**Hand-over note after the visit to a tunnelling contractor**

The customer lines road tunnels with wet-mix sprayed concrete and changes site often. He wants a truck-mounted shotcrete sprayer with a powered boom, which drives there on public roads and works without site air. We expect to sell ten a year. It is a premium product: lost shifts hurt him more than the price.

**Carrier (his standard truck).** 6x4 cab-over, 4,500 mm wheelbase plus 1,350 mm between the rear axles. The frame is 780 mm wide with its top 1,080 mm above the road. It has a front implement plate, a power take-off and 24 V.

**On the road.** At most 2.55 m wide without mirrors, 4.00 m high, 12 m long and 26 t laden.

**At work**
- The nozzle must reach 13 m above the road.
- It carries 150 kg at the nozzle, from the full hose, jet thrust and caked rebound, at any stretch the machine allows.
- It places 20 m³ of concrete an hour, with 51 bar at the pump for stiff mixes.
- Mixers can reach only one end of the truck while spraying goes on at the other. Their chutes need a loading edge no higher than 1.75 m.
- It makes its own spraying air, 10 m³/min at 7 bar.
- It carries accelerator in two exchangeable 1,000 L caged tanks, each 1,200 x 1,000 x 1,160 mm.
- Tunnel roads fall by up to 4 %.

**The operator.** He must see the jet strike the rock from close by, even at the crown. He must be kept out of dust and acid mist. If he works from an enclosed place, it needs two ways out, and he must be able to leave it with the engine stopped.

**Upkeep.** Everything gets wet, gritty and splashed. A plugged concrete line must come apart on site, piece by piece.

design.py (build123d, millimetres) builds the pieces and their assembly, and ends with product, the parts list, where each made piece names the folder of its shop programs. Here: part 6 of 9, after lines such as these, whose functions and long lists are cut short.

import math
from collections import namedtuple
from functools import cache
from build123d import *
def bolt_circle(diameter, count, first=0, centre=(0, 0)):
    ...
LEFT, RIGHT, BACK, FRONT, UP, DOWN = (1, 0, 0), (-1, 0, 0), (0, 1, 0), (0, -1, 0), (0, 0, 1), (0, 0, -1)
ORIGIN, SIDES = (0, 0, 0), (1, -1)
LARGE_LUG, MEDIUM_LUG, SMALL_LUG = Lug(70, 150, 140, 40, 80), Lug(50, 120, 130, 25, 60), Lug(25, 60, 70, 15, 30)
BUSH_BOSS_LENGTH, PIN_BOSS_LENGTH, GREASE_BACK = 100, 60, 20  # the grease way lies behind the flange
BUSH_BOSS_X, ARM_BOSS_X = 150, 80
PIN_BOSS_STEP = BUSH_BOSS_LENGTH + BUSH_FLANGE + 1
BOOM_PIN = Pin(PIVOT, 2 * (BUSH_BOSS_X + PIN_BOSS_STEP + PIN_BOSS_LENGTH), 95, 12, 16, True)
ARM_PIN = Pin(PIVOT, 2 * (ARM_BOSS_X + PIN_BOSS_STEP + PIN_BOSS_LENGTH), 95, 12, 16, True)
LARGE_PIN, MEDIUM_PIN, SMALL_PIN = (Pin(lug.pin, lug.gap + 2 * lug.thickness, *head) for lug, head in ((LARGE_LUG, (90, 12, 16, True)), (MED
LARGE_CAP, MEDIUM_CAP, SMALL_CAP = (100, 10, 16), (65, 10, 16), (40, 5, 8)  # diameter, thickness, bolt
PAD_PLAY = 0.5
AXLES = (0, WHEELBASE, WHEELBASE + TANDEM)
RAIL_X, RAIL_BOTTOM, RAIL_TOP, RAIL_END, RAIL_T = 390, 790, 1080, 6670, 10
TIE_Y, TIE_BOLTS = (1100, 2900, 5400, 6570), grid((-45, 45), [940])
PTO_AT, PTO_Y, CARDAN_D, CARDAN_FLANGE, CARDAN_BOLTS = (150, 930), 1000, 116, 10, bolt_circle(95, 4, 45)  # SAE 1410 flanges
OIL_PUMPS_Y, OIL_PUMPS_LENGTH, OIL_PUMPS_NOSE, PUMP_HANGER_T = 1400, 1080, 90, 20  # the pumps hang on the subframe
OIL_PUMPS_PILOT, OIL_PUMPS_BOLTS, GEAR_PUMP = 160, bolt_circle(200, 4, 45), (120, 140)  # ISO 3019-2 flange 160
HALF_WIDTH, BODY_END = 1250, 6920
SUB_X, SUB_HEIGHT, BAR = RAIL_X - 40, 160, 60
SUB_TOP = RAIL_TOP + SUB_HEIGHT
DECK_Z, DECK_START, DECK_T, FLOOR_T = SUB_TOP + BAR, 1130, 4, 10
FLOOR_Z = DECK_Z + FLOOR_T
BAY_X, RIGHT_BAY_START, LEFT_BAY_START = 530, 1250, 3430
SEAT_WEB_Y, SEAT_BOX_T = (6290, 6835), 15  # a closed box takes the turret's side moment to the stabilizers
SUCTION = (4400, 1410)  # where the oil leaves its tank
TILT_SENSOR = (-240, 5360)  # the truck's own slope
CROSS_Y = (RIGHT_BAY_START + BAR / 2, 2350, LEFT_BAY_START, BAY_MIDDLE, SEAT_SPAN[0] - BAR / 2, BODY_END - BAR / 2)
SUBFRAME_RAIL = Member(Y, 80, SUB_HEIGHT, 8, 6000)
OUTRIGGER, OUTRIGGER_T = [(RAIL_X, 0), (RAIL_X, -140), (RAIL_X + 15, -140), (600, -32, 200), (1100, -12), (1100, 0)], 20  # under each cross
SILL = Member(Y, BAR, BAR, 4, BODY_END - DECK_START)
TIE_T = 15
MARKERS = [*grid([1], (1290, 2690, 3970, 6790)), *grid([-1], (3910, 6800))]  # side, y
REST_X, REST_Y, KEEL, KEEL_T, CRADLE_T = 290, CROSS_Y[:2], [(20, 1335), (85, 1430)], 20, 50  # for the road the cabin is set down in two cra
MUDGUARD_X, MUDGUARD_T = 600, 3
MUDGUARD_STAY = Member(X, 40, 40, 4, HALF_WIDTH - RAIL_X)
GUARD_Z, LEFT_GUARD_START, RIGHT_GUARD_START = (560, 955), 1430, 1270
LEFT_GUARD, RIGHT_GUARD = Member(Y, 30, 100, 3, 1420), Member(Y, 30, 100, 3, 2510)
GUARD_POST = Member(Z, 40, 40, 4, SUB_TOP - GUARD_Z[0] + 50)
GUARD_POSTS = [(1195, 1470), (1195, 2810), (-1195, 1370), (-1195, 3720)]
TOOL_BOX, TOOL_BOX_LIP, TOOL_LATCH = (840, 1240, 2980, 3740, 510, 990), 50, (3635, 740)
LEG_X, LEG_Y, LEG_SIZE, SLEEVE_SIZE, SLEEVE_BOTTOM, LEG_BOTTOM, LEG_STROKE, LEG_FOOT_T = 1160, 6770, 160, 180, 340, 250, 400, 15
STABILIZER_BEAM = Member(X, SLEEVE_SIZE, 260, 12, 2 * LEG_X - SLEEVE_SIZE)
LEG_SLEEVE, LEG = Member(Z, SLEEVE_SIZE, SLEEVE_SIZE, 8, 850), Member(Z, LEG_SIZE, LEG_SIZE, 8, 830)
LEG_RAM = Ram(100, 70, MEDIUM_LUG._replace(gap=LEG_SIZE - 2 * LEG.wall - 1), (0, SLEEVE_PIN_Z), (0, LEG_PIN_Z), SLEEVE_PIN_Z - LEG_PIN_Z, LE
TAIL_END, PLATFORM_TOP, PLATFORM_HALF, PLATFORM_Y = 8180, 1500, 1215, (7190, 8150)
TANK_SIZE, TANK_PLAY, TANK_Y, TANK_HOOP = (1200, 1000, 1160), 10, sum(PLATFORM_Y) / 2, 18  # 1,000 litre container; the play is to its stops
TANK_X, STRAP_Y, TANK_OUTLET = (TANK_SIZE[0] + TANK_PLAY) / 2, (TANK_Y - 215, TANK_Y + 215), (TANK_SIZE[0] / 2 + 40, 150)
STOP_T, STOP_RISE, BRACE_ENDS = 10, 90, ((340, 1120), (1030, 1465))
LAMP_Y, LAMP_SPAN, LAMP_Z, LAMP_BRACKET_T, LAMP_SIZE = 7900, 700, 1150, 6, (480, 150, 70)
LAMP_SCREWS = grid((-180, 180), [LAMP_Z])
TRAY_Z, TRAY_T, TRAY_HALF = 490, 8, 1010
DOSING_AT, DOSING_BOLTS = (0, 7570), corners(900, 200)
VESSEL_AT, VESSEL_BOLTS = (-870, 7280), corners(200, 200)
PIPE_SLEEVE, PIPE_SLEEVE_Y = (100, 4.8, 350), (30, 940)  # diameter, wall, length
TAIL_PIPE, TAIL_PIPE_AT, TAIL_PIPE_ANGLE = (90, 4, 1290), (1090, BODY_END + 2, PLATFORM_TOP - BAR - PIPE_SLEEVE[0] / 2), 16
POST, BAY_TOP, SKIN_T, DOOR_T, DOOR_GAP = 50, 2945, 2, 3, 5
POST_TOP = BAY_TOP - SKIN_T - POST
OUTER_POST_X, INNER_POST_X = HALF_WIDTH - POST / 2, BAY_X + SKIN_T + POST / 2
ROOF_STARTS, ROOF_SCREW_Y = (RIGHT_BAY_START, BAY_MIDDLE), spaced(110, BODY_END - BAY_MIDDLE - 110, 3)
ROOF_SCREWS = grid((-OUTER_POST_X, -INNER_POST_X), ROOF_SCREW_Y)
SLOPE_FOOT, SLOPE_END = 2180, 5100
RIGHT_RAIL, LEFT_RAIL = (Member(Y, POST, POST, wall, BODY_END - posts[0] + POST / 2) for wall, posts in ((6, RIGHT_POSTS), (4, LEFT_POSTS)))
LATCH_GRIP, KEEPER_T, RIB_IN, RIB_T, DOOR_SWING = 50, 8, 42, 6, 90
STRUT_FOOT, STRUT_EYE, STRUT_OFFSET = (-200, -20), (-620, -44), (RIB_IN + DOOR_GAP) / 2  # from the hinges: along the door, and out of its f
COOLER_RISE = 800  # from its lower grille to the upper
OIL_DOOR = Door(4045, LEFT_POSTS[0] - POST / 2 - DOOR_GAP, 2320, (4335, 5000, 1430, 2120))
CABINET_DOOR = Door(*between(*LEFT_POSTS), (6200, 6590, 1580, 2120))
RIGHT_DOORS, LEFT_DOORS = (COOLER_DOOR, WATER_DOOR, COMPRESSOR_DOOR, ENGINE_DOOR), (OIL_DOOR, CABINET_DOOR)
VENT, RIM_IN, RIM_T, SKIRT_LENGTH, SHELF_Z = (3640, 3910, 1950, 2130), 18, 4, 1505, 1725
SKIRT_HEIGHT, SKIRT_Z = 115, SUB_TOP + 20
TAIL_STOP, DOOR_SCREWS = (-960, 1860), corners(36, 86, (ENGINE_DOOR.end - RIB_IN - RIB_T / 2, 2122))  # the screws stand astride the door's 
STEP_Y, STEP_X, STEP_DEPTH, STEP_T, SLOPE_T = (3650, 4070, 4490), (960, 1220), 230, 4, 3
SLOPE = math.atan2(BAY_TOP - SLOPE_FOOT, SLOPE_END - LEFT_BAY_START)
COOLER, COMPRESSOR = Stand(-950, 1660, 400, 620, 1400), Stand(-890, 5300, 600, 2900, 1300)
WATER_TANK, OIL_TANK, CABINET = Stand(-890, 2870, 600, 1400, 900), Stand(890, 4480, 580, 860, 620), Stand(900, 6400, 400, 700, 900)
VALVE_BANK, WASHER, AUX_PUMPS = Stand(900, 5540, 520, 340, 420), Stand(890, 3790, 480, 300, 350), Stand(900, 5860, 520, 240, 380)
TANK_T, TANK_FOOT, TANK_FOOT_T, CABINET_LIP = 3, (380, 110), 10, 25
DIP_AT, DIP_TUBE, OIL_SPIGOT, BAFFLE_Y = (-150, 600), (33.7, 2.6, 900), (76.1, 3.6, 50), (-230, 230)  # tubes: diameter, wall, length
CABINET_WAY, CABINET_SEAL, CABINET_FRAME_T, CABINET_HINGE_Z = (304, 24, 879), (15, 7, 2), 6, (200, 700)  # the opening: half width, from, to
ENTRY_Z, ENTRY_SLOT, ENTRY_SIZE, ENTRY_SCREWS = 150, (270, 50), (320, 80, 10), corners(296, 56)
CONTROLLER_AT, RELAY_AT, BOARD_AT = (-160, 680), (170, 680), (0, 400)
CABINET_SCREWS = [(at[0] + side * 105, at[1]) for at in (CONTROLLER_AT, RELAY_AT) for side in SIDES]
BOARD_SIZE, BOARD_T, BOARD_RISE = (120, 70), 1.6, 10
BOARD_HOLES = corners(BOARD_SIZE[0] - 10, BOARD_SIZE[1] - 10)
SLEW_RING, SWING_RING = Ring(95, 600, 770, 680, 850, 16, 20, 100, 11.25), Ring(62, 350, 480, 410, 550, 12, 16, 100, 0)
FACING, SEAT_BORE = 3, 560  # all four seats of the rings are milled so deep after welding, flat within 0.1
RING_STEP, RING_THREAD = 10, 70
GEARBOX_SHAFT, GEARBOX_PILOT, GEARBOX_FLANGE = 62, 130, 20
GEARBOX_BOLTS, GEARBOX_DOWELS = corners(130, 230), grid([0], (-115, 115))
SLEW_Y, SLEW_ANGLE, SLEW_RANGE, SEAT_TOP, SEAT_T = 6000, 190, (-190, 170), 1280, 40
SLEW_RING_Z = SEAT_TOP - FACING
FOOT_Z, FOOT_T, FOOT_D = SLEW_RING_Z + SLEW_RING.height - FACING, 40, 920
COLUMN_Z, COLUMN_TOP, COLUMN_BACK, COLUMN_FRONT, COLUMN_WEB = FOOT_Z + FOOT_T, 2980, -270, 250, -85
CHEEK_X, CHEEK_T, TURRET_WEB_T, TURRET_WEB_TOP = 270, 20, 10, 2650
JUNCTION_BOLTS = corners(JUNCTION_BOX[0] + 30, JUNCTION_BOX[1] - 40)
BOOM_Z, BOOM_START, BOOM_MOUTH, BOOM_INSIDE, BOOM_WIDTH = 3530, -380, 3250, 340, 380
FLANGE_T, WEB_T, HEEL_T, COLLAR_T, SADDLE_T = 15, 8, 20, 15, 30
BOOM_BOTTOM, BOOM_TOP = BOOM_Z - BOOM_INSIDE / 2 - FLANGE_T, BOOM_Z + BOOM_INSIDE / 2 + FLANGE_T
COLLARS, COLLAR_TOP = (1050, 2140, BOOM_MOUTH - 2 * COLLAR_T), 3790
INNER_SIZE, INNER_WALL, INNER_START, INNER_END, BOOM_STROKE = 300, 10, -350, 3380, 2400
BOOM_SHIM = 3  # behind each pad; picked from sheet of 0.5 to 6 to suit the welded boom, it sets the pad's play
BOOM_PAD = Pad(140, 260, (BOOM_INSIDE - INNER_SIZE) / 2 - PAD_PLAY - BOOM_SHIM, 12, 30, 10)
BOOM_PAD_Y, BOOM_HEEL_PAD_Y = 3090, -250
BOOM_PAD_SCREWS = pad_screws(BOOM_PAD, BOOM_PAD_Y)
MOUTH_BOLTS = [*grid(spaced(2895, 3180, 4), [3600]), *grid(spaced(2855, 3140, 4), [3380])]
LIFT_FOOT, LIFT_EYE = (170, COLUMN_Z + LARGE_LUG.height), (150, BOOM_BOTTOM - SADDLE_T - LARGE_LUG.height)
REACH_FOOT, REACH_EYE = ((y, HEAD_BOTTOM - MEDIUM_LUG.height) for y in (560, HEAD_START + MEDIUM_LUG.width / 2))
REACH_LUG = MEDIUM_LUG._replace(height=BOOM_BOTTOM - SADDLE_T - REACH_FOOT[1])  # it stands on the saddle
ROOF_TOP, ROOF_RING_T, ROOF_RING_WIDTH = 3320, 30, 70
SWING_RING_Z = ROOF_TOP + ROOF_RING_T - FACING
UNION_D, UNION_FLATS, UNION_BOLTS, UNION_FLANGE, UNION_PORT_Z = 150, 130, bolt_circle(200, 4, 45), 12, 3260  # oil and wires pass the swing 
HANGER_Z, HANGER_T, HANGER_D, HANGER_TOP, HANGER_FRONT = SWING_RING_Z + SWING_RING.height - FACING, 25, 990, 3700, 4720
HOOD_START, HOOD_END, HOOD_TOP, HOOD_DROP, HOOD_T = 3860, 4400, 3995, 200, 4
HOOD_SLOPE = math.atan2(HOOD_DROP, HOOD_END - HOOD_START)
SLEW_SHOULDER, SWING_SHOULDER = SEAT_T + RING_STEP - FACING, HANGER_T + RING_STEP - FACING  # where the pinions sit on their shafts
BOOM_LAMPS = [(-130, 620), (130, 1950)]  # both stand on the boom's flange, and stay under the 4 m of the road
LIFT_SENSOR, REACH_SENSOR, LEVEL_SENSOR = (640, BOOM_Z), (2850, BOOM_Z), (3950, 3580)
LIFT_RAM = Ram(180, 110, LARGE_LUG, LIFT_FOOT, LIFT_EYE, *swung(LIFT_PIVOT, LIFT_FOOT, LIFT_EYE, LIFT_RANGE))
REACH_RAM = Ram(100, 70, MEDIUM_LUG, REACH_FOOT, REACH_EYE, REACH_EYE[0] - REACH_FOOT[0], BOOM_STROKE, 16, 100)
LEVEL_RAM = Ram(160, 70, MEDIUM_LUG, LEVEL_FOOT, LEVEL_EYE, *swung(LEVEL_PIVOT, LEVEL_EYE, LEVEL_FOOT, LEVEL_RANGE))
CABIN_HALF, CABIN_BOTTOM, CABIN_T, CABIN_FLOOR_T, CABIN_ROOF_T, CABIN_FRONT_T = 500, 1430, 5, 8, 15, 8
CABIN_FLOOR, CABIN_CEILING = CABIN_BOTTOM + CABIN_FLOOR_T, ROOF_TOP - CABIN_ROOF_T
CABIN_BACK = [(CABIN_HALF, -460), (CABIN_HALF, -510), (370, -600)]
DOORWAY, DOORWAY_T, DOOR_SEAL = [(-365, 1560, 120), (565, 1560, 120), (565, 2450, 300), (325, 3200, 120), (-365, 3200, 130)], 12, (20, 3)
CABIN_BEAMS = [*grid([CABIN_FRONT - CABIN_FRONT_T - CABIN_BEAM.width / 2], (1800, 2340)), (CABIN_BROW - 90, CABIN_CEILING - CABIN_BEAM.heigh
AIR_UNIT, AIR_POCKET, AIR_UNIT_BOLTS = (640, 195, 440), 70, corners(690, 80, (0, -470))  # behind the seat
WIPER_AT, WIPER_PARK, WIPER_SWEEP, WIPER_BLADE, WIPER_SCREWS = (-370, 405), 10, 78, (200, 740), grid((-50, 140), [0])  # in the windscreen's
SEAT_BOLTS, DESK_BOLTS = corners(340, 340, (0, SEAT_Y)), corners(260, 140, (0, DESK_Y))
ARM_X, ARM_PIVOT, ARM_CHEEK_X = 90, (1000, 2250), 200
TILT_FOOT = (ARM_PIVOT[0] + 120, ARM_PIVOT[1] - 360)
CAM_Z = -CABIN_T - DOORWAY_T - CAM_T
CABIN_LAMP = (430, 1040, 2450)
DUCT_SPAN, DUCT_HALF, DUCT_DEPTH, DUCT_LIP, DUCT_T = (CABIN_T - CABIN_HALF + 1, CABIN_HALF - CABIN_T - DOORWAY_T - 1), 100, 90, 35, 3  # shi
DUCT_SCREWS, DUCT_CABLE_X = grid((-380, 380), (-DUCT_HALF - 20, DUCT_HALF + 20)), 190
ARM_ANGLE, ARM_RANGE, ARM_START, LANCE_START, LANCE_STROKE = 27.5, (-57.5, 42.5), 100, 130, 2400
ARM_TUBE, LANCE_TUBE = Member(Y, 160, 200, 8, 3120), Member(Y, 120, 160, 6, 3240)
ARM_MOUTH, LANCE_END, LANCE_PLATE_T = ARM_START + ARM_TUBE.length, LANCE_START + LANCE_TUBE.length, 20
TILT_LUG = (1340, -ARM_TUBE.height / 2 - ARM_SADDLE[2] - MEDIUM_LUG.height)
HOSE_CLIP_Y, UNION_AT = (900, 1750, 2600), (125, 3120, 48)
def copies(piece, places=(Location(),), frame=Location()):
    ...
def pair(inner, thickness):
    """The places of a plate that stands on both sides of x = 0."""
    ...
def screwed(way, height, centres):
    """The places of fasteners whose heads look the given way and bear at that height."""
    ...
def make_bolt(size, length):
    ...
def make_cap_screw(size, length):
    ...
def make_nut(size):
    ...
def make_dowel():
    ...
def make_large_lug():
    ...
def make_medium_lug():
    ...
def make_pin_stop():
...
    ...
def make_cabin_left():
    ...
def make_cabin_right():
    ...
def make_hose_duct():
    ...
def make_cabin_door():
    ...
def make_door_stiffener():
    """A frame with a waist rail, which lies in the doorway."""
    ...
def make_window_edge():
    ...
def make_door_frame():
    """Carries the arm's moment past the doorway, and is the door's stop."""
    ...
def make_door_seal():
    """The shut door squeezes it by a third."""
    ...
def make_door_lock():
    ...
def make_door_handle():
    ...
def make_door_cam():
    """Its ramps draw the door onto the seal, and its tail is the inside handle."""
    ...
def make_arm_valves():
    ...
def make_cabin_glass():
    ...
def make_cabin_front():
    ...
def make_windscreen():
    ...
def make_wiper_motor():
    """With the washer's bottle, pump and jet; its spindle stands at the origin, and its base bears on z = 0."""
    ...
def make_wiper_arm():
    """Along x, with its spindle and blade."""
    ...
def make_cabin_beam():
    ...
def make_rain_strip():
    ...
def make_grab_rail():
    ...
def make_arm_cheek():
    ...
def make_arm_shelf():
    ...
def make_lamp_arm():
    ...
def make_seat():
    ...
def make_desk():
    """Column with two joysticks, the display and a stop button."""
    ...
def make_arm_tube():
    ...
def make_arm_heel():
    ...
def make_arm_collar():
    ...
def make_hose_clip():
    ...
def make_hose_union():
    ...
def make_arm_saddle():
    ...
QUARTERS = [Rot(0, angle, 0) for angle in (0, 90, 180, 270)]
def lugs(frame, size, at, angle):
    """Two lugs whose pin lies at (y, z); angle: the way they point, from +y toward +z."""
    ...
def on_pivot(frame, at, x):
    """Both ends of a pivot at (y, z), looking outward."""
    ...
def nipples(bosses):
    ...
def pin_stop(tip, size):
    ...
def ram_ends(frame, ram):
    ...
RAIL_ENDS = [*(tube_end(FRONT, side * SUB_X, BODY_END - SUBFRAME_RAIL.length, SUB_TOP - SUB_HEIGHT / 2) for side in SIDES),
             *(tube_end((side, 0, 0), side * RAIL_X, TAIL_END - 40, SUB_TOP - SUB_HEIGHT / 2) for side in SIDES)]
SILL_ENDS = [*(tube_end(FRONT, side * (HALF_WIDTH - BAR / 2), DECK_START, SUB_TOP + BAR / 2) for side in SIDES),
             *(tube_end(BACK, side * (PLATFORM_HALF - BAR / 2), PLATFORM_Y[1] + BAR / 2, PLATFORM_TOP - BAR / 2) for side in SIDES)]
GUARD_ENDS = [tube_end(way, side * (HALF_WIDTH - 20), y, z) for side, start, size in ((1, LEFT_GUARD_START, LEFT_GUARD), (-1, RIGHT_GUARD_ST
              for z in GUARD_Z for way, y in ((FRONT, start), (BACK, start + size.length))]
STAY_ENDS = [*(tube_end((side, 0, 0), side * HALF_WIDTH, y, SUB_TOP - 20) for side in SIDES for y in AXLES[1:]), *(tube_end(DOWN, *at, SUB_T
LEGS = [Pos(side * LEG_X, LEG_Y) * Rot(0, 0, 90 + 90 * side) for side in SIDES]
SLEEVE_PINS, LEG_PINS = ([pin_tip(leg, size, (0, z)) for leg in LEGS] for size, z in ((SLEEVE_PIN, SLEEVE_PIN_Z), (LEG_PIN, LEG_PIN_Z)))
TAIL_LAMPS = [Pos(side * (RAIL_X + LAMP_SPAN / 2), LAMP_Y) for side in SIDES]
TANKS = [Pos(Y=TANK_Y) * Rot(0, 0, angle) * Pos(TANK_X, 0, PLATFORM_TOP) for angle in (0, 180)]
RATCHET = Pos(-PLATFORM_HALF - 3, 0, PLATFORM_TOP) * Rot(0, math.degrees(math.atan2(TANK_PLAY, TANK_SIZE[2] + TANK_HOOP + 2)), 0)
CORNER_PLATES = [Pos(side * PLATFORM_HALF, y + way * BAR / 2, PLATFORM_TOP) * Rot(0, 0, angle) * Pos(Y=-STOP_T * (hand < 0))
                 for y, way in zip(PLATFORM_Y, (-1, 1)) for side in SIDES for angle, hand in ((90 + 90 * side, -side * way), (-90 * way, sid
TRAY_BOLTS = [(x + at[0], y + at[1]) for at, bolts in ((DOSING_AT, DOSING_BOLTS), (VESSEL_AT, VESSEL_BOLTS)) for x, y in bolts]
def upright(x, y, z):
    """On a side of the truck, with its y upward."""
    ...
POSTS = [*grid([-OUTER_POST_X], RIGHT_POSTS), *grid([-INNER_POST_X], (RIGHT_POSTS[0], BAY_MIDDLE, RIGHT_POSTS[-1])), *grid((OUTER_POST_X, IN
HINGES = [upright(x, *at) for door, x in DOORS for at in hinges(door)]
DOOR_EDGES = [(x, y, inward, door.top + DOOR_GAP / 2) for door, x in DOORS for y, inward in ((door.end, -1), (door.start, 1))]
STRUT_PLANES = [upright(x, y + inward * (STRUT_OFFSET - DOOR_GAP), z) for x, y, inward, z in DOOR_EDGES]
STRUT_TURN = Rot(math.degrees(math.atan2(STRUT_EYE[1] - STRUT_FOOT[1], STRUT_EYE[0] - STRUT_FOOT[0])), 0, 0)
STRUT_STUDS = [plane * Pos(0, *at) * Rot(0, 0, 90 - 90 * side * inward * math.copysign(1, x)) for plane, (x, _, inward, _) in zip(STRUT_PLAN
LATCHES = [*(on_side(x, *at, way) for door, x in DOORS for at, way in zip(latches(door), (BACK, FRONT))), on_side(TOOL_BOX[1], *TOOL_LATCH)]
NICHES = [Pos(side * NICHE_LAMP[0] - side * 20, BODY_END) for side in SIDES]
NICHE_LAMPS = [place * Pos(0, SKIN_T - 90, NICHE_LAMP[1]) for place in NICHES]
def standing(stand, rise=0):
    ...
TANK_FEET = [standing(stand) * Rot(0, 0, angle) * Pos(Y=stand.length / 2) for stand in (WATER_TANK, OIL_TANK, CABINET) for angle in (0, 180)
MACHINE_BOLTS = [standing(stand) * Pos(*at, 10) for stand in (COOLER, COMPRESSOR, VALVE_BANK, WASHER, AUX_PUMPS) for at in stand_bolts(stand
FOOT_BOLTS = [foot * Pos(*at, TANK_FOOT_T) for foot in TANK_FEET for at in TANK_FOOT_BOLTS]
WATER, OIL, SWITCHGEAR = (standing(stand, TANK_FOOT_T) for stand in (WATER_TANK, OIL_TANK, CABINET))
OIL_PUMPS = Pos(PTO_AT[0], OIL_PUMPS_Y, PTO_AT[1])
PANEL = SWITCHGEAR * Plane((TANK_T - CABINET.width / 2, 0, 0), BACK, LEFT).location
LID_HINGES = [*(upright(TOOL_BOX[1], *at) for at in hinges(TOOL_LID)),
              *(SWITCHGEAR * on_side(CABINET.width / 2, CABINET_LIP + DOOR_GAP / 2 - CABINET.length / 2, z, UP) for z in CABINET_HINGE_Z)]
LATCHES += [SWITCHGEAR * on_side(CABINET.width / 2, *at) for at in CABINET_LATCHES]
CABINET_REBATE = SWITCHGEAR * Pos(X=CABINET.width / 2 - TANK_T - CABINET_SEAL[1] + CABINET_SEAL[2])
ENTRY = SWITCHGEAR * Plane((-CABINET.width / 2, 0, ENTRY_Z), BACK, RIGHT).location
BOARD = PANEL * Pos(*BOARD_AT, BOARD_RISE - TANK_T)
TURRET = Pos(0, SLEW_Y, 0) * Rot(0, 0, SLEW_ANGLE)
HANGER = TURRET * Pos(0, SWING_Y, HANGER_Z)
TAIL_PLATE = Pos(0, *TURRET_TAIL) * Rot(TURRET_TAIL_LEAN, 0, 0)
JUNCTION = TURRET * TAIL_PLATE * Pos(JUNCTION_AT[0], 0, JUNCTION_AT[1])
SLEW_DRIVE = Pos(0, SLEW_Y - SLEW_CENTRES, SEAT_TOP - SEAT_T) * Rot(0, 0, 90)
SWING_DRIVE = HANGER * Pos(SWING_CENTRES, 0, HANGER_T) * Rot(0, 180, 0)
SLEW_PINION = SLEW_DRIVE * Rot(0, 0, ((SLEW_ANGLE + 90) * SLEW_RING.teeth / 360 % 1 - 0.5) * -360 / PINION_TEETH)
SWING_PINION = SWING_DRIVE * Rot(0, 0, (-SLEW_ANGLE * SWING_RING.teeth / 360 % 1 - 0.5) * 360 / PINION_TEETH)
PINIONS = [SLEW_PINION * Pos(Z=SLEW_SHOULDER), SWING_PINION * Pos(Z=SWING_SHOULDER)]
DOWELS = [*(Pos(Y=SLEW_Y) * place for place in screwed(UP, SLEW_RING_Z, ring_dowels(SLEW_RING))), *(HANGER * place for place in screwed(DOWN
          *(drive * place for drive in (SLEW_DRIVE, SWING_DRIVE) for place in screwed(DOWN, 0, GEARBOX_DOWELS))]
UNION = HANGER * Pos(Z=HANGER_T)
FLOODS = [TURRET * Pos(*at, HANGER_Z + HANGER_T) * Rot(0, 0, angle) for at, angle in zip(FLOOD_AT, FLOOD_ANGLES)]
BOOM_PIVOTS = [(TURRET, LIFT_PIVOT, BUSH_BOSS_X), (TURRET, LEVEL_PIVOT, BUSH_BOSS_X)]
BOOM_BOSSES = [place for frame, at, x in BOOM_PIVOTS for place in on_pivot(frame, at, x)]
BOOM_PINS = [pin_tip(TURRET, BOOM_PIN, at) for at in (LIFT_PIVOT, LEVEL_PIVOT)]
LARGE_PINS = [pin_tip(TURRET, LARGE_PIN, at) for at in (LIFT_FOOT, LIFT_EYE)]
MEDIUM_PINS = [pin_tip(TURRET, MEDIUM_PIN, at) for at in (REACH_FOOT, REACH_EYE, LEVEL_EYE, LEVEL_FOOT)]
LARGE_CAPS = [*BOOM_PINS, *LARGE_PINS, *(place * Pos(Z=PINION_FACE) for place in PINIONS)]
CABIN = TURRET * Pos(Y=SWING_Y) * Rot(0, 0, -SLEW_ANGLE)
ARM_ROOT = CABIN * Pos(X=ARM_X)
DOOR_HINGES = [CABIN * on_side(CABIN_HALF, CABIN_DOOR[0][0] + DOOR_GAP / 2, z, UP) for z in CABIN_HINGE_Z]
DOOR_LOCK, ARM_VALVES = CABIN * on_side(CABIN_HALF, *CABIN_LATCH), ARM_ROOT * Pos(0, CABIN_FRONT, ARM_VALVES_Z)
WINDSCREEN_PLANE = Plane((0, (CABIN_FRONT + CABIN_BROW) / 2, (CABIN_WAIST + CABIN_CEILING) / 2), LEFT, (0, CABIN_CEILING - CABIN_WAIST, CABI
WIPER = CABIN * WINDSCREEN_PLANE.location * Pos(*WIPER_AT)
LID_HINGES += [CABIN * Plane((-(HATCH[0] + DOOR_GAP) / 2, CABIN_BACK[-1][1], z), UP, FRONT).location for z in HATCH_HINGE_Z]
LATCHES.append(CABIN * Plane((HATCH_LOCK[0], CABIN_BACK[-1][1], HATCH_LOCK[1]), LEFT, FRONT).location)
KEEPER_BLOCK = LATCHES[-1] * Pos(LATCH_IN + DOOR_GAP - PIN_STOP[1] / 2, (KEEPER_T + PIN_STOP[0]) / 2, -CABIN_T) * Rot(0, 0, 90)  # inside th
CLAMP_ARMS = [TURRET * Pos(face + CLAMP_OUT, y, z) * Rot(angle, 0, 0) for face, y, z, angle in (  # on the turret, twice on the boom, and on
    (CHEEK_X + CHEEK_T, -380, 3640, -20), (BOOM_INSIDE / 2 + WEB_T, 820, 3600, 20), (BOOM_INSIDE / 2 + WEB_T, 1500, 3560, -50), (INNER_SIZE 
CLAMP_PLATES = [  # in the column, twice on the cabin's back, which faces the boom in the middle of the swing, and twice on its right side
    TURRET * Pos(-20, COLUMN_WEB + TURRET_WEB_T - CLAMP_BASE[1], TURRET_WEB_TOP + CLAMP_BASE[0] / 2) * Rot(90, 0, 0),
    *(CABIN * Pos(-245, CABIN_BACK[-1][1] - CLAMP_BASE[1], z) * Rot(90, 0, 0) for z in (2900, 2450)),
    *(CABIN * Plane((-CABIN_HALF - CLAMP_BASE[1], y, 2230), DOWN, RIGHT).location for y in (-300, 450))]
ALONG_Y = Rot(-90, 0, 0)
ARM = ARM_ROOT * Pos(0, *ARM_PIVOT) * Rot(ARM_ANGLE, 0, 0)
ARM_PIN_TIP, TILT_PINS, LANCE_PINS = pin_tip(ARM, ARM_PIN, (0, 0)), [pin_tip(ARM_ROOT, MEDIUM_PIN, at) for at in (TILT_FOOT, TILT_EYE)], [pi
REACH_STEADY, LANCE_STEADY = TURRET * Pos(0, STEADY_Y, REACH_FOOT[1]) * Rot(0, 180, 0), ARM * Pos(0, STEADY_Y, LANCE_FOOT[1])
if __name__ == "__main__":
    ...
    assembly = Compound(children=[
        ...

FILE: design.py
        *copies(make_subframe_rail(), [Pos(side * SUB_X, BODY_END - SUBFRAME_RAIL.length, SUB_TOP - SUB_HEIGHT / 2) for side in SIDES]),  # Subframe rail
        *copies(make_cross_member(), [Pos(BAR - HALF_WIDTH, y, SUB_TOP + BAR / 2) for y in CROSS_Y]),  # Cross member
        *copies(make_outrigger(), [Pos(0, y - OUTRIGGER_T / 2, SUB_TOP) for y in CROSS_Y]),  # Outrigger
        *copies(make_cradle_outrigger(), [Pos(SUB_X, y, SUB_TOP) * Rot(0, 0, angle) * Pos(SUBFRAME_RAIL.width / 2, -OUTRIGGER_T / 2) for y in REST_Y for angle in (0, 180)]),  # Cradle outrigger
        *copies(make_sill(), [Pos(side * (HALF_WIDTH - BAR / 2), DECK_START, SUB_TOP + BAR / 2) for side in SIDES]),  # Sill
        *copies(make_tie_plate(), [side * Pos(Y=y) for side in pair(RAIL_X, TIE_T) for y in TIE_Y]),  # Tie plate
        *copies(make_bolt(20, 55), [place for side in SIDES for place in screwed((side, 0, 0), side * (RAIL_X + TIE_T), [(y + tie, z) for tie in TIE_Y for y, z in TIE_BOLTS])]),  # Tie bolt
        *copies(make_nut(20), [place for side in SIDES for place in screwed((-side, 0, 0), side * (RAIL_X - RAIL_T), [(y + tie, z) for tie in TIE_Y for y, z in TIE_BOLTS])]),  # Tie nut
        Pos(0, SLEW_Y, SUB_TOP) * make_ring_seat(),  # Ring seat-1
        Pos(Z=RAIL_TOP + 10) * make_seat_floor(),  # Seat floor-1
        *copies(make_seat_web(), [Pos(Y=y) for y in SEAT_WEB_Y]),  # Seat web
        Pos(Z=DECK_Z) * make_deck(),  # Deck-1
        *copies(make_cabin_cradle(), [Pos(CABIN.position.X + REST_X, y - CRADLE_T / 2) for y in REST_Y]),  # Cabin cradle
        *copies(make_cabin_keel(), [Pos(CABIN.position.X + REST_X, y - KEEL_T / 2) for y in REST_Y]),  # Cabin keel
        *copies(make_reflector(), [Pos(side * (HALF_WIDTH - 20), y, SUB_TOP - 18) * Rot(90, 0, 0) * Rot(0, 0, -90 * side) for side, y in MARKERS]),  # Reflector
        Pos(Z=DECK_Z) * make_alley_floor(),  # Alley floor-1
        Pos(Z=DECK_Z) * make_front_floor(),  # Front floor-1
        Pos(Z=DECK_Z) * make_rear_floor(),  # Rear floor-1
        Pos(Z=DECK_Z) * make_left_floor(),  # Left floor-1
        *copies(make_mudguard(), pair(MUDGUARD_X, HALF_WIDTH - MUDGUARD_T - MUDGUARD_X)),  # Mudguard
        *copies(make_mudguard_lip(), pair(HALF_WIDTH - MUDGUARD_T, MUDGUARD_T)),  # Mudguard lip
        *copies(make_mudguard_stay(), [side * Pos(0, y, SUB_TOP - 20) for side in pair(RAIL_X, MUDGUARD_STAY.length) for y in AXLES[1:]]),  # Mudguard stay
        *copies(make_guard_post(), [Pos(*at, SUB_TOP - GUARD_POST.length) for at in GUARD_POSTS]),  # Guard post
        *copies(make_left_guard(), [Pos(HALF_WIDTH - 20, LEFT_GUARD_START, z) for z in GUARD_Z]),  # Left guard
        *copies(make_right_guard(), [Pos(20 - HALF_WIDTH, RIGHT_GUARD_START, z) for z in GUARD_Z]),  # Right guard
        *copies(make_tool_box_hanger(), [Pos(x, LEFT_BAY_START, TOOL_BOX[5]) for x in (890, 1140)]),  # Tool box hanger
        make_tool_box(),  # Tool box-1
        *copies(make_tool_box_end(), [Pos(Y=TOOL_BOX[2]), Pos(Y=TOOL_BOX[3] - 2)]),  # Tool box end
        make_tool_box_lid(),  # Tool box lid-1
        Pos(-STABILIZER_BEAM.length / 2, LEG_Y, RAIL_TOP - STABILIZER_BEAM.height / 2) * make_stabilizer_beam(),  # Stabilizer beam-1
        *copies(make_leg_sleeve(), [leg * Pos(Z=SLEEVE_BOTTOM) for leg in LEGS]),  # Leg sleeve
        *copies(make_sleeve_lid(), [Pos(side * LEG_X, LEG_Y, SLEEVE_BOTTOM + LEG_SLEEVE.length) for side in SIDES]),  # Sleeve lid
        *copies(make_leg(), [leg * Pos(Z=LEG_BOTTOM) for leg in LEGS]),  # Leg
        *copies(make_leg_foot(), [leg * Pos(Z=LEG_BOTTOM) for leg in LEGS]),  # Leg foot

        *copies(barrel(LEG_RAM, False), [ram_ends(leg, LEG_RAM)[0] for leg in LEGS]),  # Leg barrel
        *copies(rod(LEG_RAM), [ram_ends(leg, LEG_RAM)[1] for leg in LEGS]),  # Leg rod
        *copies(make_sleeve_pin(), SLEEVE_PINS),  # Sleeve pin
        *copies(make_leg_pin(), LEG_PINS),  # Leg pin
        *copies(make_tail_beam(), [Pos(side * SUB_X, BODY_END, SUB_TOP - SUB_HEIGHT / 2) for side in SIDES]),  # Tail beam
        Pos(-RAIL_X, TAIL_END - 40, SUB_TOP - SUB_HEIGHT / 2) * make_tail_cross(),  # Tail cross-1
        *copies(make_platform_post(), [Pos(side * SUB_X, y, SUB_TOP) for y in PLATFORM_Y for side in SIDES]),  # Platform post
        *copies(make_platform_bar(), [Pos(BAR - PLATFORM_HALF, y, PLATFORM_TOP - BAR / 2) for y in PLATFORM_Y]),  # Platform bar
        *copies(make_platform_side(), [Pos(side * (PLATFORM_HALF - BAR / 2), BODY_END + 2, PLATFORM_TOP - BAR / 2) for side in SIDES]),  # Platform side
        *copies(make_tank_stop(), [*(Pos(side * TANK_SIZE[0] / 2, PLATFORM_Y[0] - BAR / 2, PLATFORM_TOP) for side in SIDES), Pos(0, TAIL_END + STOP_T, PLATFORM_TOP)]),  # Tank stop
        *copies(make_corner_plate(), CORNER_PLATES),  # Corner plate
        *copies(make_platform_brace(), [Pos(Y=TAIL_END + STOP_T / 2) * Rot(0, 0, angle) for angle in (0, 180)]),  # Platform brace
        *copies(make_post_gusset(), [Pos(side * SUB_X - 5, PLATFORM_Y[1] - BAR / 2, SUB_TOP) for side in SIDES]),  # Post gusset
        Pos(*TAIL_PIPE_AT) * Rot(0, 0, TAIL_PIPE_ANGLE) * make_tail_pipe(),  # Tail pipe-1
        *copies(make_pipe_sleeve(), [Pos(Y=y) * ALONG_Y for y in PIPE_SLEEVE_Y], Pos(*TAIL_PIPE_AT) * Rot(0, 0, TAIL_PIPE_ANGLE)),  # Pipe sleeve
        *copies(make_plug(SUBFRAME_RAIL), RAIL_ENDS),  # Rail plug
        *copies(make_plug(SILL), SILL_ENDS),  # Sill plug
        *copies(make_plug(LEFT_GUARD), GUARD_ENDS),  # Guard plug
        *copies(make_plug(GUARD_POST), STAY_ENDS),  # Stay plug
        *copies(make_lamp_bracket(), TAIL_LAMPS),  # Lamp bracket
        *copies(make_lamp_cage(), TAIL_LAMPS),  # Lamp cage
        *copies(make_tail_lamp(), TAIL_LAMPS),  # Tail lamp
        *copies(make_cap_screw(6, 16), [lamp * place for lamp in TAIL_LAMPS for place in screwed(FRONT, -LAMP_BRACKET_T, LAMP_SCREWS)]),  # Bay roof screw
        *copies(make_reflector(), [Pos(side * (RAIL_X + LAMP_SPAN), LAMP_Y - y, LAMP_Z) * Rot(0, 0, -90 * side) for side in SIDES for y in (51, 89)]),  # Reflector
        *copies(make_tray_hanger(), pair(620, 10)),  # Tray hanger
        Pos(Z=TRAY_Z) * make_tray(),  # Tray-1
        Pos(Z=TRAY_Z) * make_underrun_bar(),  # Underrun bar-1
        Pos(*DOSING_AT, TRAY_Z) * make_dosing_pump(),  # Dosing pump-1
        Pos(*VESSEL_AT, TRAY_Z) * make_vessel(),  # Vessel-1
        *copies(make_bolt(8, 16), screwed(UP, TRAY_Z + 8, TRAY_BOLTS)),  # Plate bolt
        *copies(make_tank_pallet(), TANKS),  # Tank pallet
        *copies(make_tank_bottle(), TANKS),  # Tank bottle
        *copies(make_strap(), [Pos(Y=y) for y in STRAP_Y]),  # Strap
        *copies(make_ratchet(), [Pos(Y=y) * RATCHET for y in STRAP_Y]),  # Ratchet
        *copies(make_bay_post(), [Pos(*at, FLOOR_Z) for at in POSTS]),  # Bay post
        *copies(make_right_rail(), [Pos(-x, BODY_END - RIGHT_RAIL.length, POST_TOP + POST / 2) for x in (OUTER_POST_X, INNER_POST_X)]),  # Right rail
        *copies(make_left_rail(), [Pos(x, BODY_END - LEFT_RAIL.length, POST_TOP + POST / 2) for x in (OUTER_POST_X, INNER_POST_X)]),  # Left rail
        *copies(make_right_roof(), [Pos(0, y, BAY_TOP - SKIN_T) for y in ROOF_STARTS]),  # Right roof
        *copies(make_cap_screw(6, 16), [Pos(Y=y) * place for y in ROOF_STARTS for place in screwed(UP, BAY_TOP, ROOF_SCREWS)]),  # Bay roof screw
        *copies(make_right_wall(), [Pos(-BAY_X - SKIN_T, y) for y in ROOF_STARTS]),  # Right wall
        Pos(Y=RIGHT_BAY_START) * make_front_wall(),  # Front wall-1
        Pos(Y=BODY_END) * make_rear_wall(),  # Rear wall-1
        *copies(make_niche(), NICHES),  # Niche
        Pos(Z=BAY_TOP - SKIN_T) * make_left_roof(),  # Left roof-1
        Pos(X=BAY_X) * make_left_wall(),  # Left wall-1
        Pos(X=HALF_WIDTH - DOOR_T) * make_left_side(),  # Left side-1
        make_slope(),  # Slope-1
        Pos(Y=LEFT_BAY_START + SLOPE_T) * make_recess(),  # Recess-1
        Pos(0, LEFT_BAY_START + SLOPE_T, SHELF_Z) * make_recess_shelf(),  # Recess shelf-1
        *copies(make_slope_step(), [Pos(0, y, SLOPE_FOOT + (y - LEFT_BAY_START) * math.tan(SLOPE)) for y in STEP_Y]),  # Slope step
        Pos(X=-HALF_WIDTH) * make_cooler_door(),  # Cooler door-1
        Pos(X=-HALF_WIDTH) * make_water_door(),  # Water door-1
        Pos(X=-HALF_WIDTH) * make_compressor_door(),  # Compressor door-1
        Pos(X=-HALF_WIDTH) * make_engine_door(),  # Engine door-1
        Pos(X=HALF_WIDTH) * make_oil_door(),  # Oil door-1
        Pos(X=HALF_WIDTH) * make_cabinet_door(),  # Cabinet door-1
        *copies(make_cooler_grille(), [Pos(-HALF_WIDTH - SKIN_T, 0, z) for z in (0, COOLER_RISE)]),  # Cooler grille
        Pos(X=-HALF_WIDTH - SKIN_T) * make_compressor_grille(),  # Compressor grille-1
        Pos(X=-HALF_WIDTH - SKIN_T) * make_engine_grille(),  # Engine grille-1
        Pos(X=HALF_WIDTH) * make_oil_grille(),  # Oil grille-1
        Pos(X=-HALF_WIDTH - SKIN_T - RIM_T) * make_compressor_rim(),  # Compressor rim-1
        Pos(X=-HALF_WIDTH - SKIN_T - RIM_T) * make_engine_rim(),  # Engine rim-1
        Pos(X=HALF_WIDTH + SKIN_T) * make_oil_rim(),  # Oil rim-1
        Pos(X=HALF_WIDTH) * make_vent_rim(),  # Vent rim-1
        *copies(make_door_skirt(), [Pos(-HALF_WIDTH - 8, (door.start + door.end) / 2, SKIRT_Z) for door in RIGHT_DOORS[1:]]),  # Door skirt
        *copies(make_door_skirt(), [Pos(HALF_WIDTH, (CABINET_DOOR.start + CABINET_DOOR.end) / 2, z) for z in (SKIRT_Z, CABINET_DOOR.top - SKIRT_HEIGHT - 30)]),  # Door skirt
        Pos(X=HALF_WIDTH) * make_window_frame(),  # Window frame-1
        Pos(X=HALF_WIDTH) * make_bay_window(),  # Bay window-1
        Pos(X=HALF_WIDTH + 5) * make_bay_window_edge(),  # Bay window edge-1
        Pos(X=HALF_WIDTH) * make_oil_flap(),  # Oil flap-1
        *copies(make_work_lamp(), NICHE_LAMPS),  # Work lamp
        *copies(make_bolt(8, 16), [place * Pos(Y=-SKIN_T) * Rot(90, 0, 0) for place in NICHE_LAMPS]),  # Plate bolt
        Pos(OUTER_POST_X, OIL_DOOR.start - DOOR_GAP - POST / 2, FLOOR_Z) * make_jamb(),  # Jamb-1
        *copies(make_hinge_leaf(), HINGES),  # Hinge leaf
        *copies(make_hinge_flap(), HINGES),  # Hinge flap
        *copies(make_door_rib(), [upright(x, y + inward * (RIB_IN + RIB_T / 2), z) for x, y, inward, z in DOOR_EDGES]),  # Door rib
        *copies(make_strut_barrel(), [plane * Pos(0, *STRUT_FOOT) * STRUT_TURN for plane in STRUT_PLANES]),  # Strut barrel
        *copies(make_strut_rod(), [plane * Pos(0, *STRUT_EYE) * STRUT_TURN for plane in STRUT_PLANES]),  # Strut rod
        *copies(make_strut_stud(), STRUT_STUDS),  # Strut stud
        standing(COOLER) * make_oil_cooler(),  # Oil cooler-1
        standing(COMPRESSOR) * make_compressor(),  # Compressor-1
        standing(VALVE_BANK) * make_valve_bank(),  # Valve bank-1
        standing(WASHER) * make_washer(),  # Washer-1
        standing(AUX_PUMPS) * make_aux_pumps(),  # Auxiliary pumps-1
        *copies(make_bolt(10, 20), MACHINE_BOLTS + FOOT_BOLTS),  # Floor bolt
        OIL_PUMPS * make_oil_pumps(),  # Oil pumps-1
        OIL_PUMPS * make_pump_hanger(),  # Pump hanger-1
        OIL_PUMPS * Pos(Y=OIL_PUMPS_LENGTH - PUMP_HANGER_T - 5) * make_pump_cradle(),  # Pump cradle-1
        Pos(PTO_AT[0], PTO_Y, PTO_AT[1]) * make_cardan_shaft(),  # Cardan shaft-1
        *copies(make_cap_screw(12, 30), [*screwed(BACK, PTO_Y + CARDAN_FLANGE, on_pto(CARDAN_BOLTS)), *screwed(FRONT, OIL_PUMPS_Y - OIL_PUMPS_NOSE - CARDAN_FLANGE, on_pto(CARDAN_BOLTS))]),  # Head screw
        *copies(make_cap_screw(16, 50), screwed(BACK, 20, OIL_PUMPS_BOLTS), OIL_PUMPS),  # Flange screw
        WATER * make_water_shell(),  # Water shell-1
        *copies(make_water_side(), pair(WATER_TANK.width / 2 - TANK_T, TANK_T), WATER),  # Water side
        WATER * Pos(Z=WATER_TANK.height) * make_water_lid(),  # Water lid-1
        *copies(make_baffle(), [Pos(Y=y) for y in BAFFLE_Y], WATER),  # Baffle
        WATER * Pos(*DIP_AT, 40) * make_dip_tube(),  # Dip tube-1
        WATER * Pos(Z=WATER_TANK.height + TANK_T) * tank_insert(20),  # Water filler-1
        OIL * make_oil_shell(),  # Oil shell-1
        OIL * Pos(X=OIL_TANK.width / 2 - TANK_T) * make_oil_side(),  # Oil side-1
        OIL * Pos(X=-OIL_TANK.width / 2) * make_oil_back(),  # Oil back-1
        Pos(OIL_TANK.x - OIL_TANK.width / 2 + TANK_T, *SUCTION) * Rot(0, -90, 0) * make_oil_spigot(),  # Oil spigot-1
        OIL * Pos(Z=OIL_TANK.height) * make_oil_lid(),  # Oil lid-1
        OIL * Pos(Z=OIL_TANK.height + TANK_T) * tank_insert(280),  # Oil filter-1
        *copies(make_tank_foot(), TANK_FEET),  # Tank foot
        SWITCHGEAR * make_cabinet_body(),  # Cabinet body-1
        *copies(make_cabinet_end(), [Pos(Z=0), Pos(Z=CABINET.height)], SWITCHGEAR),  # Cabinet end
        SWITCHGEAR * Pos(X=CABINET.width / 2 - TANK_T) * make_cabinet_front(),  # Cabinet front-1
        CABINET_REBATE * Pos(X=-CABINET_FRAME_T) * make_cabinet_frame(),  # Cabinet frame-1
        CABINET_REBATE * make_cabinet_seal(),  # Cabinet seal-1
        ENTRY * make_cable_entry(),  # Cable entry-1
        *copies(make_cap_screw(6, 16), screwed(UP, ENTRY_SIZE[2], ENTRY_SCREWS), ENTRY),  # Bay roof screw
        *copies(make_hinge_leaf(), LID_HINGES),  # Lid hinge leaf
        *copies(make_hinge_flap(), LID_HINGES),  # Lid hinge flap
        *copies(make_latch(), LATCHES),  # Latch
        *copies(make_latch_handle(), LATCHES),  # Latch handle
        *copies(make_keeper(), LATCHES),  # Keeper
        PANEL * Pos(*CONTROLLER_AT) * module(3),  # Controller-1
        PANEL * Pos(*RELAY_AT) * module(6),  # Safety relay-1
        *copies(make_cap_screw(6, 16), screwed(UP, 4, CABINET_SCREWS), PANEL),  # Bay roof screw
        BOARD * make_valve_board(),  # Valve board-1
        *copies(make_standoff(), screwed(UP, -BOARD_RISE, BOARD_HOLES), BOARD),  # Standoff
        *copies(make_board_screw(), screwed(UP, BOARD_T, BOARD_HOLES), BOARD),  # Board screw
        Pos(TAIL_STOP[0], BODY_END + SKIN_T, TAIL_STOP[1]) * make_stop_button(),  # Stop button-1
        screwed(FRONT, BODY_END, [TAIL_STOP])[0] * make_bolt(8, 16),  # Plate bolt
        make_pendant(),  # Pendant-1
        TURRET * Pos(Z=SLEW_RING_Z) * Rot(0, 0, -SLEW_ANGLE) * ring_half(SLEW_RING, False, True),  # Slew race-1
        TURRET * Pos(Z=SLEW_RING_Z) * ring_half(SLEW_RING, True, False),  # Slew gear-1
        *copies(make_cap_screw(20, 100), screwed(UP, SLEW_RING_Z + SLEW_RING.height - RING_STEP - SLEW_RING.bolt, bolt_circle(SLEW_RING.plain_circle, SLEW_RING.bolts, SLEW_RING.first, (0, SLEW_Y)))),  # Slew race screw
        *copies(make_cap_screw(20, 100), screwed(UP, COLUMN_Z, bolt_circle(SLEW_RING.gear_circle, SLEW_RING.bolts, SLEW_RING.first)), TURRET),  # Slew race screw
        SLEW_DRIVE * make_gearbox(),  # Slew gearbox-1
        SLEW_PINION * make_gearbox_shaft(SLEW_SHOULDER),  # Slew shaft-1
        SWING_DRIVE * make_gearbox(),  # Swing gearbox-1
        SWING_PINION * make_gearbox_shaft(SWING_SHOULDER),  # Swing shaft-1
        *copies(make_cap_screw(16, 50), [drive * place for drive in (SLEW_DRIVE, SWING_DRIVE) for place in screwed(DOWN, -GEARBOX_FLANGE, GEARBOX_BOLTS)]),  # Flange screw
        *copies(make_pinion(), PINIONS),  # Pinion
        *copies(make_dowel(), DOWELS),  # Dowel
        TURRET * Pos(Z=FOOT_Z) * make_turret_foot(),  # Turret foot-1
        TURRET * Pos(Z=FOOT_Z) * make_slot_trim(),  # Slot trim-1
        *copies(make_turret_cheek(), pair(CHEEK_X, CHEEK_T), TURRET),  # Turret cheek
        *copies(make_turret_web(), [Pos(Y=COLUMN_WEB), Pos(Y=COLUMN_BACK + 15)], TURRET),  # Turret web
        TURRET * TAIL_PLATE * make_turret_tail(),  # Turret tail-1
        JUNCTION * make_junction_box(),  # Junction box-1
        *copies(make_bolt(8, 16), screwed(FRONT, -3, JUNCTION_BOLTS), JUNCTION),  # Plate bolt
        *copies(make_boom_flange(), [Pos(Z=BOOM_BOTTOM), Pos(Z=BOOM_TOP - FLANGE_T)], TURRET),  # Boom flange
        *copies(make_boom_web(), pair(BOOM_INSIDE / 2, WEB_T), TURRET),  # Boom web
        *copies(make_boom_heel(), pair(BOOM_WIDTH / 2, HEEL_T), TURRET),  # Boom heel
        TURRET * make_lift_saddle(),  # Lift saddle-1
        *copies(make_boom_collar(), [Pos(Y=y) for y in COLLARS], TURRET),  # Boom collar
        *copies(make_mouth_plate(), pair(BOOM_WIDTH / 2, COLLAR_T), TURRET),  # Mouth plate
        *copies(make_bolt(10, 20), [place for side in SIDES for place in screwed((side, 0, 0), side * (BOOM_WIDTH / 2 + COLLAR_T), MOUTH_BOLTS)], TURRET),  # Floor bolt
        TURRET * Pos(Z=COLLAR_TOP) * make_hose_cover(),  # Hose cover-1
        *copies(make_boom_pad(), [Pos(0, y, BOOM_Z) * turn * Pos(Z=INNER_SIZE / 2 + rise) for y, rise in ((BOOM_PAD_Y, PAD_PLAY), (BOOM_HEEL_PAD_Y, BOOM_SHIM)) for turn in QUARTERS], TURRET),  # Boom pad
        *copies(make_boom_pad_shim(), [Pos(0, y, BOOM_Z) * turn * Pos(Z=z) for y, z in ((BOOM_PAD_Y, BOOM_INSIDE / 2 - BOOM_SHIM), (BOOM_HEEL_PAD_Y, INNER_SIZE / 2)) for turn in QUARTERS], TURRET),  # Boom pad shim
        *copies(make_boom_pad_frame(), [Pos(0, y, BOOM_Z) * turn * Pos(Z=z) for y, z in ((BOOM_PAD_Y, BOOM_INSIDE / 2 - BOOM_PAD.frame), (BOOM_HEEL_PAD_Y, INNER_SIZE / 2)) for turn in QUARTERS], TURRET),  # Boom pad frame
        *copies(make_cap_screw(10, 25), [Pos(0, y, BOOM_Z) * turn * Pos(Z=BOOM_INSIDE / 2 + wall) for turn, wall in zip(QUARTERS, 2 * (FLANGE_T, WEB_T)) for y in BOOM_PAD_SCREWS], TURRET),  # Boom pad screw
        TURRET * Pos(Z=BOOM_Z) * make_inner_boom(),  # Inner boom-1
        *copies(make_head_cheek(), pair(INNER_SIZE / 2, HEEL_T), TURRET),  # Head cheek
        TURRET * make_head_plate(),  # Head plate-1
        TURRET * make_head_floor(),  # Head floor-1
        HANGER * make_hanger_plate(),  # Hanger plate-1
        *copies(make_hanger_arm(), pair(CHEEK_X, CHEEK_T), TURRET),  # Hanger arm
        *copies(make_hanger_rib(), [Pos(CHEEK_X + CHEEK_T, 0, HANGER_Z + HANGER_T), Pos(-CHEEK_X - CHEEK_T, 0, HANGER_Z + HANGER_T + 15) * Rot(0, 180, 0)], TURRET),  # Hanger rib
        TURRET * make_hanger_tie(),  # Hanger tie-1
        HANGER * make_ring_guard(),  # Ring guard-1
        TURRET * Pos(0, HOOD_START, HOOD_TOP) * Rot(-math.degrees(HOOD_SLOPE), 0, 0) * make_hanger_hood(),  # Hanger hood-1
        *copies(make_inclinometer(), [on_pivot(TURRET, LIFT_SENSOR, BOOM_WIDTH / 2 + HEEL_T)[0], on_pivot(TURRET, LEVEL_SENSOR, CHEEK_X + CHEEK_T)[0], Pos(*TILT_SENSOR, SEAT_TOP)]),  # Inclinometer
        on_pivot(TURRET, REACH_SENSOR, BOOM_WIDTH / 2 + COLLAR_T)[0] * make_wire_sensor(),  # Wire sensor-1
        *copies(make_floodlight(), FLOODS),  # Floodlight
        *copies(make_cap_screw(12, 30), [place * Pos(Z=6) for place in FLOODS]),  # Head screw
        *copies(make_boom_lamp(), [Pos(*at, BOOM_TOP) for at in BOOM_LAMPS], TURRET),  # Boom lamp
        *copies(make_bolt(8, 16), screwed(UP, BOOM_TOP + 6, BOOM_LAMPS), TURRET),  # Plate bolt
        HANGER * Pos(Z=FACING - SWING_RING.height) * ring_half(SWING_RING, False, False),  # Swing race-1
        HANGER * Pos(Z=FACING - SWING_RING.height) * Rot(0, 0, -SLEW_ANGLE) * ring_half(SWING_RING, True, True),  # Swing gear-1
        *copies(make_cap_screw(16, 50), screwed(UP, HANGER_T, bolt_circle(SWING_RING.plain_circle, SWING_RING.bolts, SWING_RING.first)), HANGER),  # Flange screw
        UNION * make_union_head(),  # Union head-1
        UNION * Rot(0, 0, -SLEW_ANGLE) * make_union_body(),  # Union body-1
        *copies(make_cap_screw(12, 30), screwed(UP, UNION_FLANGE, UNION_BOLTS), UNION),  # Head screw

        *copies(make_bush_boss(), BOOM_BOSSES),  # Bush boss
        *copies(make_grease_nipple(), nipples(BOOM_BOSSES)),  # Grease nipple
        *copies(make_pivot_bush(), [place for frame, at, x in BOOM_PIVOTS for place in on_pivot(frame, at, x + BUSH_BOSS_LENGTH)]),  # Pivot bush
        *copies(make_pin_boss(), [place for frame, at, x in BOOM_PIVOTS for place in on_pivot(frame, at, x + PIN_BOSS_STEP)]),  # Pin boss
        *copies(make_large_lug(), lugs(TURRET, LARGE_LUG, LIFT_FOOT, 90) + lugs(TURRET, LARGE_LUG, LIFT_EYE, -90)),  # Large lug
        *copies(make_reach_lug(), lugs(TURRET, REACH_LUG, REACH_FOOT, -90)),  # Reach lug
        *copies(make_medium_lug(), lugs(TURRET, MEDIUM_LUG, REACH_EYE, -90)),  # Medium lug
        *copies(make_head_lug(), pair(MEDIUM_LUG.gap / 2, MEDIUM_LUG.thickness), TURRET),  # Head lug
        *copies(make_hanger_lug(), pair(MEDIUM_LUG.gap / 2, MEDIUM_LUG.thickness), TURRET),  # Hanger lug
        *copies(make_boom_pin(), BOOM_PINS),  # Boom pin
        *copies(make_large_pin(), LARGE_PINS),  # Large pin
        *copies(make_medium_pin(), MEDIUM_PINS),  # Medium pin
        *copies(make_large_cap(), LARGE_CAPS),  # Large cap
        *copies(make_medium_cap(), MEDIUM_PINS),  # Medium cap
        *copies(make_bolt(16, 40), [place * Pos(Z=LARGE_CAP[1]) for place in LARGE_CAPS + MEDIUM_PINS]),  # Cap bolt
        ram_ends(TURRET, LIFT_RAM)[0] * barrel(LIFT_RAM),  # Lift barrel-1
        ram_ends(TURRET, LIFT_RAM)[1] * rod(LIFT_RAM),  # Lift rod-1
        ram_ends(TURRET, REACH_RAM)[0] * barrel(REACH_RAM),  # Reach barrel-1
        ram_ends(TURRET, REACH_RAM)[1] * rod(REACH_RAM),  # Reach rod-1
        ram_ends(TURRET, LEVEL_RAM)[0] * barrel(LEVEL_RAM),  # Level barrel-1
        ram_ends(TURRET, LEVEL_RAM)[1] * rod(LEVEL_RAM),  # Level rod-1
        REACH_STEADY * make_reach_steady(),  # Reach steady-1
        *copies(make_feed_clamp(), CLAMP_ARMS + CLAMP_PLATES),  # Feed clamp
        *copies(make_oil_clamp(), CLAMP_ARMS),  # Oil clamp
        *copies(make_pin_stop(), [pin_stop(tip, size) for tips, size in ((BOOM_PINS, BOOM_PIN), (LARGE_PINS, LARGE_PIN), (MEDIUM_PINS + TILT_PINS, MEDIUM_PIN), ([ARM_PIN_TIP], ARM_PIN)) for tip in tips] + [KEEPER_BLOCK]),  # Pin stop
        CABIN * make_cabin_floor(),  # Cabin floor-1
        CABIN * make_cabin_roof(),  # Cabin roof-1
        CABIN * Pos(Z=ROOF_TOP) * make_roof_ring(),  # Roof ring-1
        CABIN * make_cabin_back(),  # Cabin back-1
        CABIN * Pos(Y=CABIN_BACK[-1][1]) * make_cabin_hatch(),  # Cabin hatch-1
        CABIN * Pos(X=CABIN_HALF - CABIN_T) * make_cabin_left(),  # Cabin left-1
        CABIN * Pos(X=-CABIN_HALF) * make_cabin_right(),  # Cabin right-1
        CABIN * make_cabin_front(),  # Cabin front-1
        *copies(make_cabin_beam(), [Pos(CABIN_T - CABIN_HALF, *at) for at in CABIN_BEAMS], CABIN),  # Cabin beam
        CABIN * Pos(X=CABIN_HALF - CABIN_T - DOORWAY_T) * make_door_frame(),  # Door frame-1
        CABIN * Pos(X=CABIN_HALF - CABIN_T) * make_door_seal(),  # Door seal-1
        CABIN * Pos(X=CABIN_HALF - DOOR_T) * make_cabin_door(),  # Cabin door-1
        CABIN * Pos(X=CABIN_HALF - DOOR_T) * make_door_stiffener(),  # Door stiffener-1
        *copies(make_window_edge(), pair(CABIN_HALF + 5, 4), CABIN),  # Window edge
        CABIN * make_hose_duct(),  # Hose duct-1
        *copies(make_bolt(8, 16), screwed(DOWN, CABIN_CEILING - DUCT_T, DUCT_SCREWS), CABIN),  # Plate bolt
        *copies(make_cabin_glass(), pair(CABIN_HALF, 5), CABIN),  # Cabin glass
        CABIN * WINDSCREEN_PLANE.location * make_windscreen(),  # Windscreen-1
        WIPER * make_wiper_motor(),  # Wiper motor-1
        WIPER * Rot(0, 0, -WIPER_PARK) * make_wiper_arm(),  # Wiper arm-1
        *copies(make_bolt(8, 16), screwed(UP, 8, WIPER_SCREWS), WIPER),  # Plate bolt
        *copies(make_hinge_leaf(), DOOR_HINGES),  # Hinge leaf
        *copies(make_hinge_flap(), DOOR_HINGES),  # Hinge flap
        DOOR_LOCK * make_door_lock(),  # Door lock-1
        DOOR_LOCK * make_door_handle(),  # Door handle-1
        DOOR_LOCK * Pos(Z=CAM_Z) * make_door_cam(),  # Door cam-1
        ARM_VALVES * make_arm_valves(),  # Arm valves-1
        CABIN * Pos(CABIN_HALF, 0, CABIN_CEILING - 30) * make_rain_strip(),  # Rain strip-1
        CABIN * make_grab_rail(),  # Grab rail-1
        *copies(make_arm_cheek(), pair(ARM_CHEEK_X, CHEEK_T), ARM_ROOT),  # Arm cheek
        ARM_ROOT * Pos(0, TILT_FOOT[0] - MEDIUM_LUG.height, TILT_FOOT[1]) * make_arm_shelf(),  # Arm shelf-1
        *copies(make_pin_boss(), on_pivot(ARM_ROOT, ARM_PIVOT, ARM_BOSS_X + PIN_BOSS_STEP)),  # Pin boss
        CABIN * Pos(*CABIN_LAMP) * make_lamp_arm(),  # Lamp arm-1
        CABIN * Pos(*CABIN_LAMP) * make_work_lamp(),  # Work lamp
        CABIN * Pos(*CABIN_LAMP) * screwed(FRONT, -8, [(0, 0)])[0] * make_bolt(8, 16),  # Plate bolt
        CABIN * Pos(Z=CABIN_FLOOR) * make_seat(),  # Seat-1
        CABIN * Pos(Z=CABIN_FLOOR) * make_desk(),  # Desk-1
        CABIN * Pos(Z=CABIN_FLOOR) * make_air_unit(),  # Air unit-1
        *copies(make_bolt(8, 16), screwed(UP, CABIN_FLOOR + 8, SEAT_BOLTS + DESK_BOLTS + AIR_UNIT_BOLTS), CABIN),  # Plate bolt
        *copies(make_cap_screw(16, 100), screwed(UP, SWING_RING_Z + SWING_RING.height - RING_STEP - SWING_RING.bolt, bolt_circle(SWING_RING.gear_circle, SWING_RING.bolts, SWING_RING.first)), CABIN),  # Roof screw
        ARM * Pos(Y=ARM_START) * make_arm_tube(),  # Arm tube-1
        *copies(make_arm_heel(), pair(ARM_TUBE.width / 2, HEEL_T), ARM),  # Arm heel
        ARM * Pos(Y=ARM_MOUTH - 24) * make_arm_collar(),  # Arm collar-1
        *copies(make_hose_clip(), [Pos(ARM_TUBE.width / 2, y) for y in HOSE_CLIP_Y], ARM),  # Hose clip
        ARM * Pos(*UNION_AT) * make_hose_union(),  # Hose union-1
        ARM * Pos(0, TILT_LUG[0], -ARM_TUBE.height / 2) * make_arm_saddle(),  # Arm saddle-1
